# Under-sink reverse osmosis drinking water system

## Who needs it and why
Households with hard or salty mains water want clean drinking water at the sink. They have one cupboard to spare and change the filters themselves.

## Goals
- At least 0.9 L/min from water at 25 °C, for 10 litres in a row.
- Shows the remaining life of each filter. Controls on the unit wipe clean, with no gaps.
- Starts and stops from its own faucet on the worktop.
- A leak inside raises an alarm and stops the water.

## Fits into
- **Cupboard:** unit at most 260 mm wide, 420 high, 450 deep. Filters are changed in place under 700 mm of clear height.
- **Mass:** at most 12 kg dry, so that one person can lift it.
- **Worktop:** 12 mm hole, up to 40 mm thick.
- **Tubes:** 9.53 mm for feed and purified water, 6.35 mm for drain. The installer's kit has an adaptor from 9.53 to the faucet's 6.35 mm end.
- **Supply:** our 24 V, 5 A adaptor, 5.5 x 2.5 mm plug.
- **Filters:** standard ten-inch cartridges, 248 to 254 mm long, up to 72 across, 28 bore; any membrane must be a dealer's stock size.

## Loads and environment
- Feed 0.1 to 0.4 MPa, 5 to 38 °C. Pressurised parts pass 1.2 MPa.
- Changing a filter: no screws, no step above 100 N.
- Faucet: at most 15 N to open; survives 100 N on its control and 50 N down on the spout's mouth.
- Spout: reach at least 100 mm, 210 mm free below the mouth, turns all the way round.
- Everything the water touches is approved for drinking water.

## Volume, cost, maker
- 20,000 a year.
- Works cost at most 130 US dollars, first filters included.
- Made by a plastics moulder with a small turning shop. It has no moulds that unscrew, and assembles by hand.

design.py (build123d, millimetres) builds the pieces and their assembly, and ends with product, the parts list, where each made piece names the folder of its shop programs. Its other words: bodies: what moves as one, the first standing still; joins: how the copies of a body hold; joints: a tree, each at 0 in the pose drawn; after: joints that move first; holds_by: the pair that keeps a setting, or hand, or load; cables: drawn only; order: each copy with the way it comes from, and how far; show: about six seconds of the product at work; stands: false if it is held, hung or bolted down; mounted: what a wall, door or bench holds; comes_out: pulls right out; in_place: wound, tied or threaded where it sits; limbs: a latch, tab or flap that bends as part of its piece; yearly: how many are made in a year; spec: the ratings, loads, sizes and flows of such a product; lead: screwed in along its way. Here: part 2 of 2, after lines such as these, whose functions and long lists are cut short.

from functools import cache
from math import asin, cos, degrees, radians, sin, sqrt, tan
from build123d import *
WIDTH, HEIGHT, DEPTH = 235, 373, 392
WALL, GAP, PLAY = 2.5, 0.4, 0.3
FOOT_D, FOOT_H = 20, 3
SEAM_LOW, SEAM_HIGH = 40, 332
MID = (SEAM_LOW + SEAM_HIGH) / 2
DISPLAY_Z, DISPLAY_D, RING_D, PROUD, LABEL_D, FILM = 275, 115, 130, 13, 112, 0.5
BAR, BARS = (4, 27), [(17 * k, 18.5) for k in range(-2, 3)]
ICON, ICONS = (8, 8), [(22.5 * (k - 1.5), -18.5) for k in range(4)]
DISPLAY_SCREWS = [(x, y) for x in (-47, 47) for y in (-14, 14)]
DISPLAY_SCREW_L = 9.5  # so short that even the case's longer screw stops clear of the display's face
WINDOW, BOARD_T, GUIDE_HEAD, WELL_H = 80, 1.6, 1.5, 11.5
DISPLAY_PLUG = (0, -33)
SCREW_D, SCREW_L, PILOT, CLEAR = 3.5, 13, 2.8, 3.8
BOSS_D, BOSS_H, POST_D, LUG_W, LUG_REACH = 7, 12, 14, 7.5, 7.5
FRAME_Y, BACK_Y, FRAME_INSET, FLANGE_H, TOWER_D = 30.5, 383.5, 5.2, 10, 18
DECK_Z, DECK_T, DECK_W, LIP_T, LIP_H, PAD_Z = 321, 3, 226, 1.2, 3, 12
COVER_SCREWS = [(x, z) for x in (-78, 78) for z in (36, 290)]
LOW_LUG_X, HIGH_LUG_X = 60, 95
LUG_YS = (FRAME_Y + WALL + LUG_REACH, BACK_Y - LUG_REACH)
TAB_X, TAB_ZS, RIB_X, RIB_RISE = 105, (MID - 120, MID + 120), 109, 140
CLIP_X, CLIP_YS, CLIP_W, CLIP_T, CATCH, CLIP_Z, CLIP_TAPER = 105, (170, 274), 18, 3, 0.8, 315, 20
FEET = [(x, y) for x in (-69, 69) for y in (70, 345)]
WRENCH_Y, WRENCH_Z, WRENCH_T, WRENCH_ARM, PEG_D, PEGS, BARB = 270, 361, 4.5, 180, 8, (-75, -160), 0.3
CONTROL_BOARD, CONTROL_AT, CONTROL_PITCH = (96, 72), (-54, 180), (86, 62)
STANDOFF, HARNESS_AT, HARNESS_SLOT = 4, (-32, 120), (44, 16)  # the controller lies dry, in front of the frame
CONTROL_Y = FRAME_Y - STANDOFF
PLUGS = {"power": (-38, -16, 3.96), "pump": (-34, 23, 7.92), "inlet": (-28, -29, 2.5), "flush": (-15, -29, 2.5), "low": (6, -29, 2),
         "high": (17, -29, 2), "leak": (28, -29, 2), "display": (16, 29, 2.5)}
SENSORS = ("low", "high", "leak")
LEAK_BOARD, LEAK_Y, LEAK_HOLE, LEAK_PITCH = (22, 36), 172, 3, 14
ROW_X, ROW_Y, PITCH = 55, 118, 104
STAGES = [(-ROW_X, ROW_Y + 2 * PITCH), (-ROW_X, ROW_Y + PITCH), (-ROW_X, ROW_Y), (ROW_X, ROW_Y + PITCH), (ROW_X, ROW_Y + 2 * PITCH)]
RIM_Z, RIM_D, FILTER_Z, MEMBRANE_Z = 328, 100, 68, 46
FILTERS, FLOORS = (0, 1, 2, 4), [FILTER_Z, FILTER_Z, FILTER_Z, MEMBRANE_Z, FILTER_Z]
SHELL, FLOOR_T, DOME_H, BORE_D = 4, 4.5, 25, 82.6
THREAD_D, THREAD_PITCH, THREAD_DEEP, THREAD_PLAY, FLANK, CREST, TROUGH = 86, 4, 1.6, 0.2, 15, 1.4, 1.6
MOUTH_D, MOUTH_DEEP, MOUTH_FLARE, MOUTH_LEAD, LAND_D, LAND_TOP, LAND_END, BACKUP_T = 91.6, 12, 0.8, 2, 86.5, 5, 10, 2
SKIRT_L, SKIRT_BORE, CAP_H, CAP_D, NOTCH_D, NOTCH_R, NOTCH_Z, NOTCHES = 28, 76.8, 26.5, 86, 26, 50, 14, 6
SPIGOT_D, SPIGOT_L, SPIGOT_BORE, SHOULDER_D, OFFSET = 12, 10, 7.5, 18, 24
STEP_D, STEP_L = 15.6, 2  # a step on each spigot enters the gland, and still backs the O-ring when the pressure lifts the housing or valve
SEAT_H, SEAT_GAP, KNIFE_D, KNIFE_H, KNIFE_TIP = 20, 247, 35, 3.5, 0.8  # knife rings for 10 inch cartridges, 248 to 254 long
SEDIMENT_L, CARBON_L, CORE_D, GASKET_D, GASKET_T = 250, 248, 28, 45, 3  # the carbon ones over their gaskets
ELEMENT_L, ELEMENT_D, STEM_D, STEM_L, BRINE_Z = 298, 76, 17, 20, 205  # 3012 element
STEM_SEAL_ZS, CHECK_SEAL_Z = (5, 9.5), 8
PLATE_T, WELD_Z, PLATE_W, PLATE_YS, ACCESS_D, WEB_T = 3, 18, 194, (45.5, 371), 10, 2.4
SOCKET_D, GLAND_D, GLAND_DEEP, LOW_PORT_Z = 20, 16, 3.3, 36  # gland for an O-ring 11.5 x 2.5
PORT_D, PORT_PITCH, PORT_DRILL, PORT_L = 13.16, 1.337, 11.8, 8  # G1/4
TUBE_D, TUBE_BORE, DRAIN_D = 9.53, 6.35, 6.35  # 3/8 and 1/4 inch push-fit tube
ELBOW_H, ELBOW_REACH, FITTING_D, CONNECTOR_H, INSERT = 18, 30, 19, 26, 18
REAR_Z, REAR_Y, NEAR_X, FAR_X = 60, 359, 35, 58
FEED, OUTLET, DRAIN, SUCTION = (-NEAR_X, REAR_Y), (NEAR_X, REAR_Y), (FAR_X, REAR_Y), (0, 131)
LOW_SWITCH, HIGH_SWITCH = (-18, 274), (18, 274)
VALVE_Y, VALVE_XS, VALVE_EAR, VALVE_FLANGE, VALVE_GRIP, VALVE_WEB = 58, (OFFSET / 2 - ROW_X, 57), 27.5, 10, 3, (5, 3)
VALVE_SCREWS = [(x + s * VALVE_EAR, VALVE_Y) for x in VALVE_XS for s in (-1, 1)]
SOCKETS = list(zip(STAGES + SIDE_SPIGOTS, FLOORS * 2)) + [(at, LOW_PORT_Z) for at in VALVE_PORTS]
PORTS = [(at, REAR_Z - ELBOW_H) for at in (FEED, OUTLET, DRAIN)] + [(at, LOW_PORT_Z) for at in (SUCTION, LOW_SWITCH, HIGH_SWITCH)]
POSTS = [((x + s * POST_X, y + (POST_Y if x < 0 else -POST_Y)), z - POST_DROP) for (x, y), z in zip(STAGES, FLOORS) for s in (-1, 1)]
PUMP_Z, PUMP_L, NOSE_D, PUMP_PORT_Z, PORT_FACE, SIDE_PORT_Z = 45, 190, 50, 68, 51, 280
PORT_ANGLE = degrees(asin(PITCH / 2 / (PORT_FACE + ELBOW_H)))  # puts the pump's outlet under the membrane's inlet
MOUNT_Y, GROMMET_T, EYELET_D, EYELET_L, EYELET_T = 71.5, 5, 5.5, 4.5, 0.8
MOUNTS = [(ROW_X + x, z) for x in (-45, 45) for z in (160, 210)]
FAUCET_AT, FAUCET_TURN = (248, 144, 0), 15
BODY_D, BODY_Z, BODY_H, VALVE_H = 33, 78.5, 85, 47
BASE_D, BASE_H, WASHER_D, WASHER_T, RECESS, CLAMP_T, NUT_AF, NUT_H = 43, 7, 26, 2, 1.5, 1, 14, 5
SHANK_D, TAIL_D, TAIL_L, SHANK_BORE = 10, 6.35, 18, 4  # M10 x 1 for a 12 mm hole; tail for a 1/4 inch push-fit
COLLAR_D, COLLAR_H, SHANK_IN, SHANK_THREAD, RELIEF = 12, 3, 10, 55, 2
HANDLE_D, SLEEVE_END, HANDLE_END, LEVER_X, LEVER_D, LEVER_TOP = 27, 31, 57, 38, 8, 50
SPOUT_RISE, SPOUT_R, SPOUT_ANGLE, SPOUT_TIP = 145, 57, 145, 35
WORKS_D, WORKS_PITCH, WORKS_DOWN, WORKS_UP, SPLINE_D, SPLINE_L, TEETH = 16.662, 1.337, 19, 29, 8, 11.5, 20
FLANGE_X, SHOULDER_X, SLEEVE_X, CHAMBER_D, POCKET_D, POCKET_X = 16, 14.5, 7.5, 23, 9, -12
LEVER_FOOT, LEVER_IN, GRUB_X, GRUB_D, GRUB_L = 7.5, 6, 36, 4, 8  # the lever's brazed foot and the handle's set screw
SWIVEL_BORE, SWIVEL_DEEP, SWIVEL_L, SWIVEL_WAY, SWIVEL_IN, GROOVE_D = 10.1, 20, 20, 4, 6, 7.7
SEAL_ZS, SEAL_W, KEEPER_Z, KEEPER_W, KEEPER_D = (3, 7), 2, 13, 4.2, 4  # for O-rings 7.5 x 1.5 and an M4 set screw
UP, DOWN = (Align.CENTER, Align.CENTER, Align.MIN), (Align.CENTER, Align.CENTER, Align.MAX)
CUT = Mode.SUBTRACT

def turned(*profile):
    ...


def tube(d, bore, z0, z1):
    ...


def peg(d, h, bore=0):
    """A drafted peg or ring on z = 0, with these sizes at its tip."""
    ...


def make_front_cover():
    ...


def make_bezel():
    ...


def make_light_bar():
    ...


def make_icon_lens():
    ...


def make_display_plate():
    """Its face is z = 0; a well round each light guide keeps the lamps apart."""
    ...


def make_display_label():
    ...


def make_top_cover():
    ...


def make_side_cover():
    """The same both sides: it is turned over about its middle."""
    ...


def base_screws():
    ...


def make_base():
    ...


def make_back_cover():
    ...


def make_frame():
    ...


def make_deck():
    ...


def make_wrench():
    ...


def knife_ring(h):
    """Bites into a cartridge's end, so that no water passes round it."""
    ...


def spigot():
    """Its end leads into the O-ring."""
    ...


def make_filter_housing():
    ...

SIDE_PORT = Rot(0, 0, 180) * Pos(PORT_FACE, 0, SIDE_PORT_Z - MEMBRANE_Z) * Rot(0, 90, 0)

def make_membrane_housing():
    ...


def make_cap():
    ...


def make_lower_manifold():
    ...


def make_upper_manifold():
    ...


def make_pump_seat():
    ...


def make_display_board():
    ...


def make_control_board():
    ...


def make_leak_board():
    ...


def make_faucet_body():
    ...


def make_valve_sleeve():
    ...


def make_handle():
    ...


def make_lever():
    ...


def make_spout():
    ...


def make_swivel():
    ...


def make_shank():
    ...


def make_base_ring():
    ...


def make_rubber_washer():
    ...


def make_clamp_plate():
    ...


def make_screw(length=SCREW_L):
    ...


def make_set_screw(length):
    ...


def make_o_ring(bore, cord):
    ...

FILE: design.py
def make_nut(across, bore, h):
    with BuildPart() as nut:
        with BuildSketch():
            RegularPolygon(across / 2, 6, major_radius=False)
            Circle(bore / 2, mode=CUT)
        extrude(amount=h)
    return nut.part

def make_sediment_cartridge():
    """Soft melt-blown fibre, with the grooves that the knife rings press into its ends."""
    bite = (SEDIMENT_L - SEAT_GAP) / 2
    with BuildPart() as cartridge:
        add(tube(62, CORE_D, -bite, SEAT_GAP + bite))
        add([Pos(0, 0, -SEAT_H) * knife_ring(SEAT_H), Pos(0, 0, SEAT_GAP + SEAT_H) * knife_ring(-SEAT_H)], mode=CUT)
    return cartridge.part


def make_carbon_cartridge(d):
    with BuildPart() as cartridge:
        add(tube(d, CORE_D, GASKET_T / 2, CARBON_L - GASKET_T / 2))
        add([tube(GASKET_D, 0, z, z + GASKET_T) for z in (0, CARBON_L - GASKET_T)], mode=CUT)
    return cartridge.part


def make_element():
    with BuildPart() as element:
        add(tube(STEM_D, 0, 0, ELEMENT_L))
        add(tube(ELEMENT_D, 0, STEM_L, ELEMENT_L - STEM_L))
        add(tube(STEM_D - 6, 0, 0, ELEMENT_L - STEM_L), mode=CUT)
        add([tube(STEM_D, 14.1, z - 1.3, z + 1.3) for z in STEM_SEAL_ZS], mode=CUT)
    return element.part


def make_brine_seal():
    with BuildPart() as seals:
        add(turned((ELEMENT_D / 2, BRINE_Z - 8), (ELEMENT_D / 2 + 1.5, BRINE_Z - 8), (ELEMENT_D / 2 + 3.5, BRINE_Z), (ELEMENT_D / 2, BRINE_Z)))
    return seals.part


def make_check_valve():
    with BuildPart() as valve:
        add(tube(11.7, 6, 0, MEMBRANE_Z - SPIGOT_L - WELD_Z - 2 * PLATE_T - 0.4))
        add(tube(11.7, 9.7, CHECK_SEAL_Z - 1, CHECK_SEAL_Z + 1), mode=CUT)
    return valve.part


def port_stud():
    """The G1/4 stud and hexagon of a fitting; the hexagon seats on z = 0."""
    return [tube(PORT_D, TUBE_BORE, -PORT_L, 0), make_nut(17, TUBE_BORE, 6)]  # a captive seal lies under the hexagon


def collet(d, reach):
    """A push-fit end along z, with its release collar."""
    return turned((min(d, TUBE_BORE) / 2 - 0.5, reach - INSERT - 4), (6.5, reach - INSERT - 4), (FITTING_D / 2, reach - INSERT + 2), (FITTING_D / 2, reach - 3),
                  (d / 2 + 1, reach - 3), (d / 2 + 1, reach - 1.5), (d / 2 + 2.5, reach - 1.5), (d / 2 + 2.5, reach), (d / 2, reach), (d / 2, reach - INSERT),
                  (min(d, TUBE_BORE) / 2 - 0.5, reach - INSERT))


def make_elbow(d):
    with BuildPart() as elbow:
        add(port_stud())
        add(tube(12, 0, 6, ELBOW_H + 7))
        with Locations(Location((0, 0, ELBOW_H), (0, 90, 0))):
            add(tube(11, 0, 0, ELBOW_REACH - INSERT - 4))
            add(collet(d, ELBOW_REACH))
            add(tube(5, 0, 0, ELBOW_REACH), mode=CUT)
        add(tube(TUBE_BORE, 0, 0, ELBOW_H + 3), mode=CUT)
    return elbow.part


def make_connector():
    with BuildPart() as connector:
        add(port_stud())
        add(collet(TUBE_D, CONNECTOR_H))
    return connector.part


def make_loop_tube(span, short):
    with BuildPart() as loop:
        with BuildLine(Plane.XZ) as path:
            top = short + INSERT + 2
            Line((0, 0), (0, top))
            CenterArc((span / 2, top), span / 2, 180, -180)
            Line((span, top), (span, short))
        with BuildSketch():
            Circle(TUBE_D / 2)
            Circle(TUBE_BORE / 2, mode=CUT)
        sweep(path=path.wire())
    return loop.part


def tags(z):
    """Two 4.8 mm blade terminals."""
    with BuildPart() as blades:
        with Locations((-4, 0, z), (4, 0, z)):
            Box(0.8, 4.8, 7, align=UP)
    return blades.part


def make_pressure_switch():
    with BuildPart() as switch:
        add(port_stud())
        add(tube(28, 0, 6, 22))
        with Locations((0, 0, 22)):
            Box(20, 12, 16, align=UP)
        add(tags(38))
    return switch.part


def make_solenoid_valve():
    with BuildPart() as valve:
        with BuildSketch():
            RectangleRounded(2 * VALVE_EAR + 12, 24, 4)
        extrude(amount=VALVE_FLANGE)
        with Locations((-VALVE_EAR, 0, VALVE_FLANGE), (VALVE_EAR, 0, VALVE_FLANGE)):
            CounterBoreHole(CLEAR / 2, BOSS_D / 2 + 0.5, VALVE_FLANGE - VALVE_GRIP)
        Box(40, 24, 17, align=UP)
        Box(28, 22, 45, align=UP)
        add(tags(45))
        with GridLocations(OFFSET, 0, 2, 1):
            add([spigot(), peg(STEP_D, -STEP_L)])
            Cylinder(3, 2 * SPIGOT_L, mode=CUT)
        with Locations((0, 0, SPIGOT_L)):
            Box(OFFSET + 6, 6, 6, mode=CUT)
    return valve.part


def make_pump():
    with BuildPart() as pump:
        add(turned((0, 0), (NOSE_D / 2, 0), (NOSE_D / 2, 8), (42, 12), (42, 45), (37, 60), (37, PUMP_L - 3), (34, PUMP_L), (0, PUMP_L)))
        add(tags(PUMP_L))
        with Locations(Pos(0, 0, PUMP_PORT_Z - PUMP_Z) * Rot(0, 0, PORT_ANGLE) * Rot(0, 90, 0)):
            Cylinder(11, 2 * PORT_FACE)
            Cylinder(TUBE_BORE / 2, 2 * PORT_FACE, mode=CUT)
            with Locations((0, 0, PORT_FACE), (0, 0, -PORT_FACE)):
                Cylinder(PORT_D / 2, 2 * PORT_L + 4, mode=CUT)
        with Locations(Plane.XZ.offset(ROW_Y - MOUNT_Y - GROMMET_T / 2).location * Pos(-ROW_X, -PUMP_Z)):  # bracket
            with Locations((ROW_X, (MOUNTS[0][1] + MOUNTS[1][1]) / 2)):
                Box(106, 72, 2)
                Box(36, 72, 14, align=DOWN)
            with Locations(*MOUNTS):
                Cylinder(4.5, 2, mode=CUT)
    return pump.part


def make_grommet():
    with BuildPart() as grommet:
        add(tube(14, EYELET_D, 0, GROMMET_T))
        add(tube(14, 9, GROMMET_T / 2 - 1, GROMMET_T / 2 + 1), mode=CUT)
    return grommet.part


def make_eyelet():
    """The screw clamps on this, and its flange squeezes the grommet."""
    top = EYELET_L + EYELET_T
    return turned((CLEAR / 2, 0), (EYELET_D / 2, 0), (EYELET_D / 2, EYELET_L), (6.5, EYELET_L), (6.5, top), (CLEAR / 2, top))


def make_dc_socket():
    with BuildPart() as socket:
        Cylinder(6, 14, align=DOWN)
        Box(12, 11, 28, mode=Mode.INTERSECT)
        add(tube(13.8, 0, 0, 2))
        add(tube(6.3, 2.45, -8, 2), mode=CUT)
        with Locations((0, 0, -14), (0, 4, -14)):
            Box(2.2, 0.4, 4.5, align=DOWN)
    return socket.part


def make_headwork():
    with BuildPart() as works:
        add(tube(14.6, 12.2, 1 - WORKS_DOWN, 3 - WORKS_DOWN))
        add(tube(14.6, 8, 3 - WORKS_DOWN, -8))
        with Locations((0, 0, -13)):  # windows where the water leaves
            Box(9, 30, 5, mode=CUT)
        add([tube(WORKS_D, 0, -8, 0), tube(20, 0, 0, 2.5), make_nut(15, 8, 8.5), tube(12.4, 0, 0, 15.5)])
        add(tube(SPLINE_D + 0.2, 0, -4.8, WORKS_UP), mode=CUT)
    return works.part


def make_spindle():
    with BuildPart() as spindle:
        add(tube(SPLINE_D, 0, -4.4, WORKS_UP))
        with BuildSketch(Plane.XY.offset(WORKS_UP)):
            with PolarLocations(SPLINE_D / 2 + 0.1, TEETH):
                Polygon((-0.6, 0), (0.1, -0.45), (0.1, 0.45), align=None)
        extrude(amount=-SPLINE_L, mode=CUT)
        add(tube(5, 0, WORKS_UP - 9, WORKS_UP), mode=CUT)  # M5, not used
    return spindle.part


def facing(way, x, y, z, turn=0):
    """A place whose z points to the front, the rear or down."""
    return Pos(x, y, z) * {"front": Rot(90, 0, 0), "rear": Rot(90, 180, 0), "down": Rot(180, 0, 0)}[way] * Rot(0, 0, turn)


FAUCET = Location(FAUCET_AT, (0, 0, FAUCET_TURN))
VALVE = FAUCET * Pos(0, 0, BODY_Z + VALVE_H) * Plane.YZ.location
SWIVEL = FAUCET * Pos(0, 0, BODY_Z + BODY_H - SWIVEL_DEEP)

HOUSINGS = [Location((*at, z), (0, 0, turn)) for at, z, turn in zip(STAGES, FLOORS, (0, 0, 0, 180 - PORT_ANGLE, 180))]
PUMP_PORTS = [Pos(ROW_X, ROW_Y, PUMP_PORT_Z) * Rot(0, 0, PORT_ANGLE + turn) * Pos(PORT_FACE, 0) * Rot(0, 90, 0) * Rot(0, 0, 180) for turn in (180, 0)]
SUCTION_END, RISER = [(port * Pos(ELBOW_REACH - INSERT, 0, ELBOW_H)).position for port in PUMP_PORTS]
LOOP_END = Vector(*SUCTION, LOW_PORT_Z + CONNECTOR_H - INSERT)
CONTROL = facing("front", CONTROL_AT[0], CONTROL_Y, CONTROL_AT[1])
DC_SOCKET = facing("rear", -FAR_X, BACK_Y + WALL, REAR_Z)
CARBON_Z = FILTER_Z + SEAT_H - (CARBON_L - SEAT_GAP) / 2
GASKET_ZS = (CARBON_Z, CARBON_Z + CARBON_L - GASKET_T)
WASHER_Z = BODY_Z - BASE_H + RECESS - WASHER_T

if __name__ == "__main__":
    screw, side, cap, filter_housing = make_screw(), make_side_cover(), make_cap(), make_filter_housing()
    elbow, valve, switch, sediment = make_elbow(TUBE_D), make_solenoid_valve(), make_pressure_switch(), make_sediment_cartridge()
    bar, lens, grommet, washer = make_light_bar(), make_icon_lens(), make_grommet(), make_rubber_washer()
    spigot_ring, cap_ring, swivel_ring = make_o_ring(11.5, 2.5), make_o_ring(86, 3), make_o_ring(7.5, 1.5)
    stem_ring, gasket, eyelet = make_o_ring(14, 2), tube(GASKET_D, CORE_D, 0, GASKET_T), make_eyelet()
    foot = turned((0, 0), (FOOT_D / 2, 0), (FOOT_D / 2 - 1.6, -FOOT_H), (0, -FOOT_H))
    span = Vector(SUCTION_END.X, SUCTION_END.Y, LOOP_END.Z) - LOOP_END
    assembly = Compound(children=[
        Location() * make_base(),  # Base-1
        *[Pos(x, y, FOOT_H) * foot for x, y in FEET],  # Foot
        facing("front", 0, 0, 0) * make_front_cover(),  # Front cover-1
        facing("front", 0, 0, DISPLAY_Z) * make_bezel(),  # Bezel-1
        facing("front", 0, FILM - PROUD, DISPLAY_Z) * make_display_plate(),  # Display plate-1
        *[facing("front", x, FILM - PROUD, DISPLAY_Z + z) * bar for x, z in BARS],  # Light bar
        *[facing("front", x, FILM - PROUD, DISPLAY_Z + z) * lens for x, z in ICONS],  # Icon lens
        facing("front", 0, FILM - PROUD, DISPLAY_Z) * make_display_label(),  # Display label-1
        facing("front", 0, WALL + BOARD_T, DISPLAY_Z) * make_display_board(),  # Display board-1
        *[facing("rear", x, WALL + BOARD_T, DISPLAY_Z + z) * make_screw(DISPLAY_SCREW_L) for x, z in DISPLAY_SCREWS],  # Display screw
        facing("front", 0, FRAME_Y, 0) * make_frame(),  # Frame-1
        *[facing("rear", x, 2 * WALL + BOSS_H, z) * screw for x, z in COVER_SCREWS],  # Cover screw
        CONTROL * make_control_board(),  # Control board-1
        *[CONTROL * at * Pos(0, 0, BOARD_T) * screw for at in GridLocations(*CONTROL_PITCH, 2, 2)],  # Board screw
        Pos(0, LEAK_Y, FOOT_H + WALL) * make_leak_board(),  # Leak board-1
        facing("front", 0, BACK_Y, 0) * make_back_cover(),  # Back cover-1
        DC_SOCKET * make_dc_socket(),  # DC socket-1
        DC_SOCKET * Pos(0, 0, -WALL - 4.3) * make_nut(14, 12, 4.3),  # DC socket nut-1
        *[facing("down", x, y, PAD_Z - WALL) * screw for x, y in base_screws()],  # Base screw
        Pos(0, 0, DECK_Z) * make_deck(),  # Deck-1
        *[Pos(s * HIGH_LUG_X, y, DECK_Z + DECK_T) * screw for s in (-1, 1) for y in LUG_YS],  # Deck screw
        *[Pos(0, 0, MID) * Rot(0, turn, 0) * Pos(0, 0, -MID) * side for turn in (0, 180)],  # Side cover
        *[facing("rear", s * TAB_X, BACK_Y + 2 * WALL, z) * screw for s in (-1, 1) for z in TAB_ZS],  # Side screw
        Location() * make_top_cover(),  # Top cover-1
        Pos(0, WRENCH_Y, WRENCH_Z) * make_wrench(),  # Wrench-1
        Pos(0, 0, WELD_Z) * make_lower_manifold(),  # Lower manifold-1
        Pos(0, 0, WELD_Z) * make_upper_manifold(),  # Upper manifold-1
        *[Pos(*at, z - STEP_L - GLAND_DEEP / 2) * spigot_ring for at, z in SOCKETS],  # Spigot O-ring
        Pos(*STAGES[3], WELD_Z + 2 * PLATE_T) * make_check_valve(),  # Check valve-1
        Pos(*STAGES[3], WELD_Z + 2 * PLATE_T + CHECK_SEAL_Z) * make_o_ring(9.5, 1.5),  # Check valve O-ring-1
        Pos(VALVE_XS[0], VALVE_Y, LOW_PORT_Z) * valve,  # Inlet valve-1
        Pos(VALVE_XS[1], VALVE_Y, LOW_PORT_Z) * valve,  # Flush valve-1
        *[Pos(*at, LOW_PORT_Z + VALVE_GRIP) * screw for at in VALVE_SCREWS],  # Valve screw
        Pos(*LOW_SWITCH, LOW_PORT_Z) * switch,  # Low-pressure switch-1
        Pos(*HIGH_SWITCH, LOW_PORT_Z) * switch,  # High-pressure switch-1
        *[Location((*at, REAR_Z - ELBOW_H), (0, 0, 90)) * elbow for at in (FEED, OUTLET)],  # Elbow
        *[port * elbow for port in (*PUMP_PORTS, HOUSINGS[3] * SIDE_PORT)],  # Elbow
        Location((*DRAIN, REAR_Z - ELBOW_H), (0, 0, 90)) * make_elbow(DRAIN_D),  # Drain elbow-1
        Pos(*SUCTION, LOW_PORT_Z) * make_connector(),  # Connector-1
        Plane(LOOP_END, x_dir=span, z_dir=(0, 0, 1)).location * make_loop_tube(span.length, SUCTION_END.Z - LOOP_END.Z),  # Suction tube-1
        Pos(RISER) * tube(TUBE_D, TUBE_BORE, 0, SIDE_PORT_Z - ELBOW_REACH + INSERT - RISER.Z),  # Riser tube-1
        Pos(ROW_X, ROW_Y, WELD_Z + 2 * PLATE_T) * make_pump_seat(),  # Pump seat-1
        Pos(ROW_X, ROW_Y, PUMP_Z) * make_pump(),  # Pump-1
        *[facing("rear", x, MOUNT_Y, z) * grommet for x, z in MOUNTS],  # Pump grommet
        *[facing("rear", x, MOUNT_Y, z) * eyelet for x, z in MOUNTS],  # Pump eyelet
        *[facing("rear", x, MOUNT_Y + EYELET_L + EYELET_T, z) * screw for x, z in MOUNTS],  # Pump screw
        *[HOUSINGS[k] * filter_housing for k in FILTERS],  # Filter housing
        HOUSINGS[3] * make_membrane_housing(),  # Membrane housing-1
        *[facing("down", *at, z - WALL) * screw for at, z in POSTS],  # Housing screw
        Pos(*STAGES[0], FILTER_Z + SEAT_H) * sediment,  # Coarse sediment cartridge-1
        Pos(*STAGES[1], CARBON_Z) * make_carbon_cartridge(70),  # Granular carbon cartridge-1
        Pos(*STAGES[2], FILTER_Z + SEAT_H) * sediment,  # Fine sediment cartridge-1
        Pos(*STAGES[3], MEMBRANE_Z + FLOOR_T) * make_element(),  # Membrane cartridge-1
        Pos(*STAGES[3], MEMBRANE_Z + FLOOR_T) * make_brine_seal(),  # Brine seal-1
        *[Pos(*STAGES[3], MEMBRANE_Z + FLOOR_T + z) * stem_ring for z in STEM_SEAL_ZS],  # Stem O-ring
        Pos(*STAGES[4], CARBON_Z) * make_carbon_cartridge(68),  # Carbon block cartridge-1
        *[Pos(*STAGES[1], z) * gasket for z in GASKET_ZS],  # Granular carbon gasket
        *[Pos(*STAGES[4], z) * gasket for z in GASKET_ZS],  # Carbon block gasket
        *[place * Pos(0, 0, RIM_Z - z) * cap for place, z in zip(HOUSINGS, FLOORS)],  # Cap
        *[Pos(*at, RIM_Z - LAND_TOP - 1.6) * cap_ring for at in STAGES],  # Cap O-ring
        FAUCET * Pos(0, 0, BODY_Z) * make_faucet_body(),  # Faucet body-1
        FAUCET * make_shank(),  # Shank-1
        FAUCET * Pos(0, 0, BODY_Z - BASE_H) * make_base_ring(),  # Base ring-1
        *[FAUCET * Pos(0, 0, WASHER_Z - k * WASHER_T) * washer for k in (0, 1)],  # Rubber washer
        FAUCET * Pos(0, 0, WASHER_Z - WASHER_T - CLAMP_T) * make_clamp_plate(),  # Clamp plate-1
        FAUCET * Pos(0, 0, WASHER_Z - WASHER_T - CLAMP_T - NUT_H) * make_nut(NUT_AF, SHANK_D, NUT_H),  # Back nut-1
        VALVE * make_valve_sleeve(),  # Valve sleeve-1
        VALVE * Pos(0, 0, FLANGE_X) * make_headwork(),  # Headwork-1
        VALVE * Pos(0, 0, FLANGE_X) * tube(12, 8, -0.6 - WORKS_DOWN, 3 - WORKS_DOWN),  # Headwork seal-1
        VALVE * tube(21, 17, SHOULDER_X, FLANGE_X),  # Sealing ring-1
        VALVE * Pos(0, 0, FLANGE_X) * make_spindle(),  # Headwork spindle-1
        VALVE * make_handle(),  # Handle-1
        VALVE * Pos(0, 0, LEVER_X) * Rot(-90, 0, 0) * make_lever(),  # Lever-1
        VALVE * facing("front", 0, -SPLINE_D / 2 - GRUB_L, GRUB_X) * make_set_screw(GRUB_L),  # Handle screw, thread lock-1
        SWIVEL * make_swivel(),  # Swivel-1
        *[SWIVEL * Pos(0, 0, z) * swivel_ring for z in SEAL_ZS],  # Swivel O-ring
        SWIVEL * Pos(0, 0, SWIVEL_L) * make_spout(),  # Spout-1
        SWIVEL * facing("rear", 0, GROOVE_D / 2 + 0.2 + 12, KEEPER_Z) * make_set_screw(12),  # Spout screw, thread lock-1
    ])


def copies(name, count):
    return [f"{name}-{k + 1}" for k in range(count)]


def made(name, material, finish, **more):
    return {name: {"folder": name.lower().replace(" ", "_"), "material": material, "finish": finish, **more}}


def bought(name, what, material, finish, grams, **more):
    return {name: {"bought": what, "material": material, "finish": finish, "grams": grams, **more}}


def thread(male, d, pitch, start, end, place=Location()):
    start, end = [(place * Pos(0, 0, z)).position for z in (start, end)]
    return {"male": male, "d": d, "pitch": pitch, "from": start, "to": end}


def put(names, way, travel):
    return {"put": [names] if isinstance(names, str) else names, "from": way, "travel": travel}


def wire(d, finish, *points):
    """A lead through these points."""
    points = [Vector(p) for p in points]
    ways = [(points[min(k + 1, len(points) - 1)] - points[max(k - 1, 0)]).normalized() for k in range(len(points))]
    return {"d": d, "finish": finish, "through": [["case", p, way] for p, way in zip(points, ways)]}


def leads(plug, route, ends):
    """Both leads from a plug on the controller, through the frame, to the terminals of a part."""
    x, y, pitch = PLUGS[plug]
    lane, z = HARNESS_AT[0] + 4 * (list(PLUGS).index(plug) - 3), HARNESS_AT[1]
    route = [(lane, 9, z + 10), (lane, FRAME_Y - 8, z), (lane, FRAME_Y + 10, z), *route]
    d = 1.3 if plug in SENSORS else 1.6
    return [wire(d, finish, *[(CONTROL * Pos(x + k * pitch, y, h)).position for h in (BOARD_T, 16)], *[Vector(p) + Vector(0, 0, 2 * k) for p in route],
                 Vector(ends[k]) + Vector(0, 0, 8), ends[k]) for k, finish in enumerate(("red plastic", "black plastic"))]


def blades(x, y, z):
    return [(x - 4, y, z + 7), (x + 4, y, z + 7)]


WHITE, GREY, STEEL, SS = "white plastic", "light grey plastic", "stainless steel", "stainless steel 304"
PUMP = "diaphragm booster pump 24 V 50 W, 0.7 MPa, G1/4 ports, with bracket, grommets, eyelets and suppressor"
WORKS, SOCKET = "ceramic tap headwork G3/8, 90 degrees, shuts clockwise, turns at 0.6 N m at most", "two-tag DC power socket for a 5.5 x 2.5 plug, M12, 24 V 5 A"
ELEMENT = "reverse osmosis membrane filter element 3012, 400 gallons a day"
CARTRIDGES = {"Coarse sediment": ("10 inch porous PP filter cartridge, 5 micron", WHITE, 120),
              "Granular carbon": ("10 inch granular carbon filter cartridge", WHITE, 400),
              "Fine sediment": ("10 inch porous PP filter cartridge, 1 micron", WHITE, 130),
              "Carbon block": ("10 inch porous carbon block filter cartridge", "dark grey plastic", 350)}
CARBONS = ("Granular carbon", "Carbon block")  # sold with a gasket in each end
BASE_SCREWS = copies("Base screw", len(base_screws()))
STUD = [thread(True, PORT_D, PORT_PITCH, 0, -PORT_L)]
ABOVE, BELOW, FRONT, REAR = [0, 0, 1], [0, 0, -1], [0, -1, 0], [0, 1, 0]
OUTWARD, BEHIND = [(Rot(0, 0, FAUCET_TURN) * Pos(way)).position for way in ((1, 0, 0), (0, 1, 0))]
INLET_WAY, OUTLET_WAY, SIDE_WAY = [Plane(port).z_dir for port in (*PUMP_PORTS, HOUSINGS[3] * SIDE_PORT)]
CLIPS = {f"{side} clip {k}": (s, y) for side, s in (("left", -1), ("right", 1)) for k, y in enumerate(CLIP_YS, 1)}
SPOUT_MOUTH = (SWIVEL * Pos(SPOUT_R, 0, SWIVEL_L + SPOUT_RISE) * Rot(0, SPOUT_ANGLE, 0) * Pos(-SPOUT_R, 0, SPOUT_TIP - 8)).position

product = {
    "name": "Under-sink reverse osmosis drinking water system",
    "yearly": 20000,
    "pieces": {
        **{k: v for name in ("Front cover", "Top cover", "Side cover", "Back cover", "Display plate") for k, v in made(name, "ABS", WHITE).items()},
        **made("Base", "ABS", WHITE, set=True),
        **made("Frame", "ABS", GREY), **made("Deck", "ABS", GREY), **made("Bezel", "ABS", WHITE),
        **made("Light bar", "PC", "black plastic"), **made("Icon lens", "PC", "grey plastic"),  # smoked and milky grades that pass the lamps' light
        **made("Display label", "PC", "clear"),
        **made("Display board", "FR4", "green plastic"), **made("Control board", "FR4", "green plastic"), **made("Leak board", "FR4", "green plastic"),
        **made("Lower manifold", "PP", WHITE),
        **made("Upper manifold", "PP", WHITE, threads=[thread(False, PORT_D, PORT_PITCH, z - WELD_Z, z - WELD_Z - PORT_L - 1, Pos(at)) for at, z in PORTS]),
        **made("Filter housing", "PP-GF30", WHITE),  # filled, so that it doesn't creep under mains pressure
        **made("Membrane housing", "PP-GF30", WHITE, threads=[thread(False, PORT_D, PORT_PITCH, 0, -PORT_L - 2, SIDE_PORT)]),
        **made("Cap", "PP-GF30", GREY), **made("Wrench", "PP-GF30", GREY), **made("Pump seat", "rubber EPDM", "black rubber"),
        **made("Faucet body", SS, STEEL), **made("Spout", SS, STEEL), **made("Swivel", "phosphor bronze", "bronze"), **made("Base ring", SS, STEEL),
        **made("Shank", SS, STEEL, threads=[thread(True, SHANK_D, 1, TAIL_L, TAIL_L + SHANK_THREAD)]),
        **made("Valve sleeve", SS, STEEL, threads=[thread(False, WORKS_D, WORKS_PITCH, SLEEVE_X, SHOULDER_X)]),
        **made("Handle", SS, STEEL, threads=[thread(False, GRUB_D, 0.7, SPLINE_D / 2, HANDLE_D / 2, facing("front", 0, 0, GRUB_X))]), **made("Lever", SS, STEEL),
        **made("Rubber washer", "rubber EPDM", "black rubber"), **made("Clamp plate", SS, STEEL),
        **{f"{name} screw": {"bought": "TAPPING 3.5x13", "material": SS, "finish": STEEL}
           for name in ("Cover", "Board", "Base", "Deck", "Side", "Valve", "Pump", "Housing")},
        "Display screw": {"bought": f"TAPPING 3.5x{DISPLAY_SCREW_L}", "material": SS, "finish": STEEL},
        **{f"{name} O-ring": {"bought": f"ORING {size}", "material": "rubber EPDM"}
           for name, size in (("Spigot", "11.5x2.5"), ("Cap", "85x3"), ("Swivel", "7.5x1.5"), ("Stem", "14x2"), ("Check valve", "9.5x1.5"))},
        "Foot": {"bought": "FOOT 20x3"},
        **{f"{name} screw, thread lock": {"bought": f"ISO4026 M4x{length}", "material": SS, "finish": STEEL} for name, length in (("Spout", 12), ("Handle", GRUB_L))},
        **bought("Back nut", "hexagon back nut M10x1, 14 across flats", SS, STEEL, 4, threads=[thread(False, SHANK_D, 1, 0, NUT_H)]),
        **bought("DC socket", SOCKET, "PA6-GF30", "black plastic", 3, threads=[thread(True, 12, 1, -14, 0)]),
        **bought("DC socket nut", "panel nut M12x1, 14 across flats", "brass", "nickel", 2, threads=[thread(False, 12, 1, 0, 4.3)]),
        **bought("Check valve", "cartridge check valve for a 12 mm bore", "acetal", WHITE, 1),
        **bought("Inlet valve", "water solenoid valve 24 V 5 W, closed at rest, manifold mount", "PP", "black plastic", 110),
        **bought("Flush valve", "flush solenoid valve 24 V 5 W with 1 L/min restrictor, manifold mount", "PP", "black plastic", 110),
        **bought("Low-pressure switch", "pressure switch G1/4, closes above 0.05 MPa", "acetal", WHITE, 30, threads=STUD),
        **bought("High-pressure switch", "pressure switch G1/4, opens at 0.25 MPa", "acetal", WHITE, 30, threads=STUD),
        **bought("Elbow", "swivel push-fit elbow G1/4 with seal, 3/8 inch tube", "acetal", WHITE, 12, threads=STUD),
        **bought("Drain elbow", "swivel push-fit elbow G1/4 with seal, 1/4 inch tube", "acetal", WHITE, 12, threads=STUD),
        **bought("Connector", "push-fit connector G1/4 with seal, 3/8 inch tube", "acetal", WHITE, 9, threads=STUD),
        **bought("Suction tube", "polyethylene tube 3/8 inch", "LDPE", WHITE, 6, flexible=True),
        **bought("Riser tube", "polyethylene tube 3/8 inch, straight", "LDPE", WHITE, 7, flexible=True),

        **bought("Pump", PUMP, "steel", "dark grey paint", 2200,
                 threads=[thread(False, PORT_D, PORT_PITCH, 0, -PORT_L - 2, Pos(-ROW_X, -ROW_Y, -PUMP_Z) * port) for port in PUMP_PORTS]),

        **bought("Pump grommet", PUMP, "rubber", "black rubber", 1), **bought("Pump eyelet", PUMP, "steel", "zinc steel", 1),
        **{k: v for name, (what, finish, grams) in CARTRIDGES.items() for k, v in bought(f"{name} cartridge", what, "PP", finish, grams).items()},
        **{k: v for name in CARBONS for k, v in bought(f"{name} gasket", CARTRIDGES[name][0], "rubber EPDM", "black rubber", 3).items()},
        **bought("Membrane cartridge", ELEMENT, "PP", "light blue plastic", 550), **bought("Brine seal", ELEMENT, "rubber EPDM", "black rubber", 6),
        **bought("Headwork", WORKS, "brass", "brass", 31, threads=[thread(True, WORKS_D, WORKS_PITCH, -8, 0)]),
        **bought("Headwork spindle", WORKS, "brass", "brass", 9), **bought("Headwork seal", WORKS, "rubber", "black rubber", 1, flexible=True),  # at its free height
        **bought("Sealing ring", "flat sealing ring DIN 7603 17 x 21 x 1.5, copper, for G 3/8", "copper", "copper", 1.6),
    },
    "bodies": {
        "case": [],
        "handle": ["Headwork spindle-1", "Handle-1", "Lever-1", "Handle screw, thread lock-1"],
        "spout": ["Swivel-1", "Spout-1", *copies("Swivel O-ring", 2)],
        "top cover": ["Top cover-1", "Wrench-1"],
        **{f"cap {k}": [f"Cap-{k}", f"Cap O-ring-{k}"] for k in range(1, 6)},
    },
    "joins": [
        ["Upper manifold-1", "Lower manifold-1", "weld"],  # hot plate
        ["Valve sleeve-1", "Faucet body-1", "braze"], ["Shank-1", "Faucet body-1", "braze"], ["Swivel-1", "Spout-1", "braze"], ["Lever-1", "Handle-1", "braze"],
        ["Display label-1", "Display plate-1", "glue"],
        *[[name, "Base-1", "glue"] for name in copies("Foot", 4)],
        ["Base-1", "Leak board-1", "stake"], ["Wrench-1", "Top cover-1", "snap"],
        *[[f"Cap O-ring-{k}", f"Cap-{k}", "press"] for k in range(1, 6)],  # stretched, it grips its land
        *[[name, "Membrane housing-1", "press"] for name in copies("Stem O-ring", 2)],  # squeezed in the socket, they hold the element down
        # The tubes are pushed into collets, whose teeth grip them and whose O-rings seal them
        ["Suction tube-1", "Connector-1", "press"], ["Suction tube-1", "Elbow-3", "press"], ["Riser tube-1", "Elbow-4", "press"], ["Riser tube-1", "Elbow-5", "press"],
    ],
    "joints": [
        {"name": "lever", "type": "hinge", "on": "case", "moves": "handle", "at": VALVE.position, "axis": OUTWARD, "range": [0, 90],
         "holds_by": ["Headwork spindle-1", "Headwork-1"]},
        {"name": "swivel", "type": "hinge", "on": "case", "moves": "spout", "at": SWIVEL.position, "axis": ABOVE, "holds_by": ["Swivel O-ring-1", "Faucet body-1"]},
        {"name": "lid", "type": "slide", "on": "case", "moves": "top cover", "at": [0, DEPTH / 2, HEIGHT], "axis": ABOVE, "range": [0, 120], "comes_out": True,
         "holds_by": "hand", "after": {name: 2 for name in CLIPS}},
        *[{"name": f"cap {k}", "type": "screw", "on": "case", "moves": f"cap {k}", "at": [*at, RIM_Z], "axis": ABOVE, "pitch": THREAD_PITCH,
           "range": [0, 360 * (SKIRT_L - MOUTH_DEEP) / THREAD_PITCH], "comes_out": True, "after": {"lid": 120}} for k, at in enumerate(STAGES, 1)],
    ],
    "limbs": [{"name": name, "of": "Top cover-1", "box": [[s * CLIP_X - CLIP_T, y - CLIP_W, CLIP_Z - 1], [s * CLIP_X + CLIP_T, y + CLIP_W, SEAM_HIGH + 18]],
               "at": [s * CLIP_X, y, SEAM_HIGH + 18], "axis": [0, s, 0], "range": [0, 2]} for name, (s, y) in CLIPS.items()],
    "cables": [  # each lead ends in a plug or a blade receptacle, and the display's has seven cores
        *leads("inlet", [(-40, 54, 112)], blades(VALVE_XS[0], VALVE_Y, LOW_PORT_Z + 45)),
        *leads("flush", [(10, 46, 112), (50, 54, 108)], blades(VALVE_XS[1], VALVE_Y, LOW_PORT_Z + 45)),
        *leads("pump", [(-28, 56, 150), (-15, 66, 235), (30, 100, 258)], blades(ROW_X, ROW_Y, PUMP_Z + PUMP_L)),
        *leads("low", [(-18, 66, 146), (-6, 95, 146), (-4, 170, 140), (-4, 230, 125), (-12, 268, 105)], blades(*LOW_SWITCH, LOW_PORT_Z + 38)),
        *leads("high", [(-16, 64, 151), (-5, 92, 151), (1, 170, 145), (3, 230, 125), (12, 268, 105)], blades(*HIGH_SWITCH, LOW_PORT_Z + 38)),
        *leads("leak", [(-14, 65, 141), (-7, 92, 141), (-3, 150, 135), (0, 180, 60)], [(x, LEAK_Y + 10, FOOT_H + WALL + BOARD_T) for x in (-1, 1)]),
        *leads("power", [(-30, 56, 155), (-8, 80, 162), (-3, 118, 158), (0, 222, 150), (0, 330, 110), (-20, 374, 88), (-50, 377, 82)],
               [(DC_SOCKET * Pos(0, y, -17)).position for y in (0, 4)]),
        wire(4, "grey plastic", (0, WALL + BOARD_T, DISPLAY_Z + DISPLAY_PLUG[1]), (0, 18, DISPLAY_Z + DISPLAY_PLUG[1]), (-20, 14, 236),
             *[(CONTROL * Pos(PLUGS["display"][0] + 7.5, PLUGS["display"][1], z)).position for z in (16, BOARD_T)]),
    ],
    "order": [
        put("Lower manifold-1", ABOVE, 20), put("Upper manifold-1", ABOVE, 20),
        {"group": "check valve", "steps": [put("Check valve-1", ABOVE, 20), put("Check valve O-ring-1", ABOVE, 10)]},
        put("@check valve", ABOVE, 30), put(copies("Spigot O-ring", len(SOCKETS)), ABOVE, 10),
        put(["Low-pressure switch-1", "High-pressure switch-1", "Connector-1", "Elbow-1", "Elbow-2", "Drain elbow-1"], ABOVE, 60),
        put(["Inlet valve-1", "Flush valve-1"], ABOVE, 60), put(copies("Valve screw", 4), ABOVE, 60), put("Pump seat-1", ABOVE, 60),
        {"group": "membrane housing", "steps": [put("Membrane housing-1", ABOVE, 20), put("Elbow-5", SIDE_WAY, 30)]},
        put("@membrane housing", ABOVE, 340), put(copies("Filter housing", 4), ABOVE, 320),
        # The water module now stands upside down on its five rims, until base and back are screwed on
        put(copies("Housing screw", len(POSTS)), BELOW, 80),
        {"group": "base", "steps": [put("Base-1", ABOVE, 20), put(copies("Foot", 4), BELOW, 10), put("Leak board-1", ABOVE, 50)]},
        put("@base", BELOW, 60), put(BASE_SCREWS[:4], BELOW, 30),
        {"group": "back", "steps": [put("Back cover-1", REAR, 20), put("DC socket-1", REAR, 30), put("DC socket nut-1", FRONT, 30)]},
        put("@back", REAR, 40), put(BASE_SCREWS[5::2], BELOW, 30),
        {"group": "front", "steps": [
            put("Front cover-1", REAR, 40), put("Bezel-1", FRONT, 20), put("Display plate-1", FRONT, 20), put("Display board-1", REAR, 40),
            put(copies("Display screw", 4), REAR, 50), put(copies("Light bar", 5) + copies("Icon lens", 4), FRONT, 20), put("Display label-1", FRONT, 20),
            {"group": "frame", "steps": [put("Frame-1", REAR, 40), put("Control board-1", FRONT, 40), put(copies("Board screw", 4), FRONT, 50)]},
            put("@frame", REAR, 40), put(copies("Cover screw", 4), REAR, 80),
            {"group": "pump", "steps": [put(["Pump-1", *copies("Pump grommet", 4), *copies("Pump eyelet", 4)], ABOVE, 20), put("Elbow-3", INLET_WAY, 30), put("Elbow-4", OUTLET_WAY, 30)]},
            put("@pump", REAR, 60), put(copies("Pump screw", 4), REAR, 30)]},
        {"put": ["@front"], "path": [[0, 0, 48], [0, -200, 0]]},
        {"put": ["Suction tube-1"], "path": [[0, 0, 20], [0, -60, 0], [0, 0, 300]]},
        {"put": ["Riser tube-1"], "in_place": "threaded"},  # bowed, and pushed into both collets
        put("Deck-1", ABOVE, 70), put(copies("Deck screw", 4), ABOVE, 70), put(BASE_SCREWS[4::2], BELOW, 30),
        *[{"put": [f"Side cover-{k}"], "path": [[0, 7, 0], [x, 0, 0]]} for k, x in ((1, 30), (2, -30))], put(copies("Side screw", 4), REAR, 30),
        *[put([f"{name} cartridge-1", *copies(f"{name} gasket", 2 * (name in CARBONS))], ABOVE, 300) for name in CARTRIDGES],
        {"group": "element", "steps": [put(["Membrane cartridge-1", "Brine seal-1"], ABOVE, 20), put(copies("Stem O-ring", 2), BELOW, 15)]}, put("@element", ABOVE, 330),
        *[step for k in range(1, 6) for step in ({"group": f"cap {k}", "steps": [put(f"Cap-{k}", ABOVE, 20), put(f"Cap O-ring-{k}", BELOW, 30)]},
                                                 put(f"@cap {k}", ABOVE, SKIRT_L + 12) | {"lead": THREAD_PITCH, "at": [*STAGES[k - 1], RIM_Z]})],
        {"group": "lid", "steps": [put("Top cover-1", ABOVE, 20), put("Wrench-1", BELOW, 50)]}, put("@lid", ABOVE, 60),
        {"group": "faucet", "steps": [
            put("Faucet body-1", ABOVE, 20), put("Valve sleeve-1", OUTWARD, 20), put("Shank-1", BELOW, 20),
            put("Sealing ring-1", OUTWARD, 20), put(["Headwork-1", "Headwork seal-1", "Headwork spindle-1"], OUTWARD, 40),
            {"group": "handle", "steps": [put("Handle-1", OUTWARD, 20), put("Lever-1", ABOVE, 10)]}, put("@handle", OUTWARD, 20), put("Handle screw, thread lock-1", BELOW, 15),
            {"group": "spout", "steps": [put("Spout-1", ABOVE, 20), put("Swivel-1", BELOW, 20), put(copies("Swivel O-ring", 2), BELOW, 15)]},
            put("@spout", ABOVE, 30), put("Spout screw, thread lock-1", BEHIND, 20),
            *[put(name, BELOW, 85) for name in ("Base ring-1", "Rubber washer-1", "Rubber washer-2", "Clamp plate-1", "Back nut-1")]]},
        put("@faucet", [1, 0, 0], 50),
    ],
    "show": [{"light": True, "seconds": 1}, {"move": {"swivel": -70}, "seconds": 1}, {"move": {"lever": 90}, "seconds": 1}, {"move": {"lever": 0, "swivel": 0}, "seconds": 1},
             {"move": {name: 2 for name in CLIPS}, "seconds": 0.2}, {"move": {"lid": 120}, "seconds": 1}, {"move": {"cap 3": 1440}, "seconds": 1.5}],
    "spec": {
        "size": [None, DEPTH + PROUD, HEIGHT], "grams": 10000, "volts": 24, "watts": 60,
        "mates": [["Shank-1", "M10x1"]],
        "loads": [*[{"in": name, "bar": 4} for name in (*copies("Filter housing", 4), "Faucet body-1")], {"in": "Membrane housing-1", "bar": 7},
                  {"joint": "lever", "newtons": 100}, {"on": "Spout-1", "newtons": 50, "way": BELOW, "at": SPOUT_MOUTH}],
        "flows": [
            {"of": "drinking water", "bar": 4, "in": [FEED[0], REAR_Y + ELBOW_REACH - 3, REAR_Z], "out": [OUTLET[0], REAR_Y + ELBOW_REACH - 3, REAR_Z], "bore": 4},
            {"of": "drinking water", "bar": 4, "in": (FAUCET * Pos(0, 0, 8)).position, "out": SPOUT_MOUTH, "open": {"lever": 90}, "shut": {"lever": 0}, "bore": 4},
        ],
    },
    # The unit stands on its four feet; only the faucet is held, by the worktop between its rubber washers, and a 3/8 inch tube with a 1/4 to 3/8 inch
    # push-fit adaptor, laid on site, links the two
    "stands": False, "mounted": ["Base ring-1"],
}
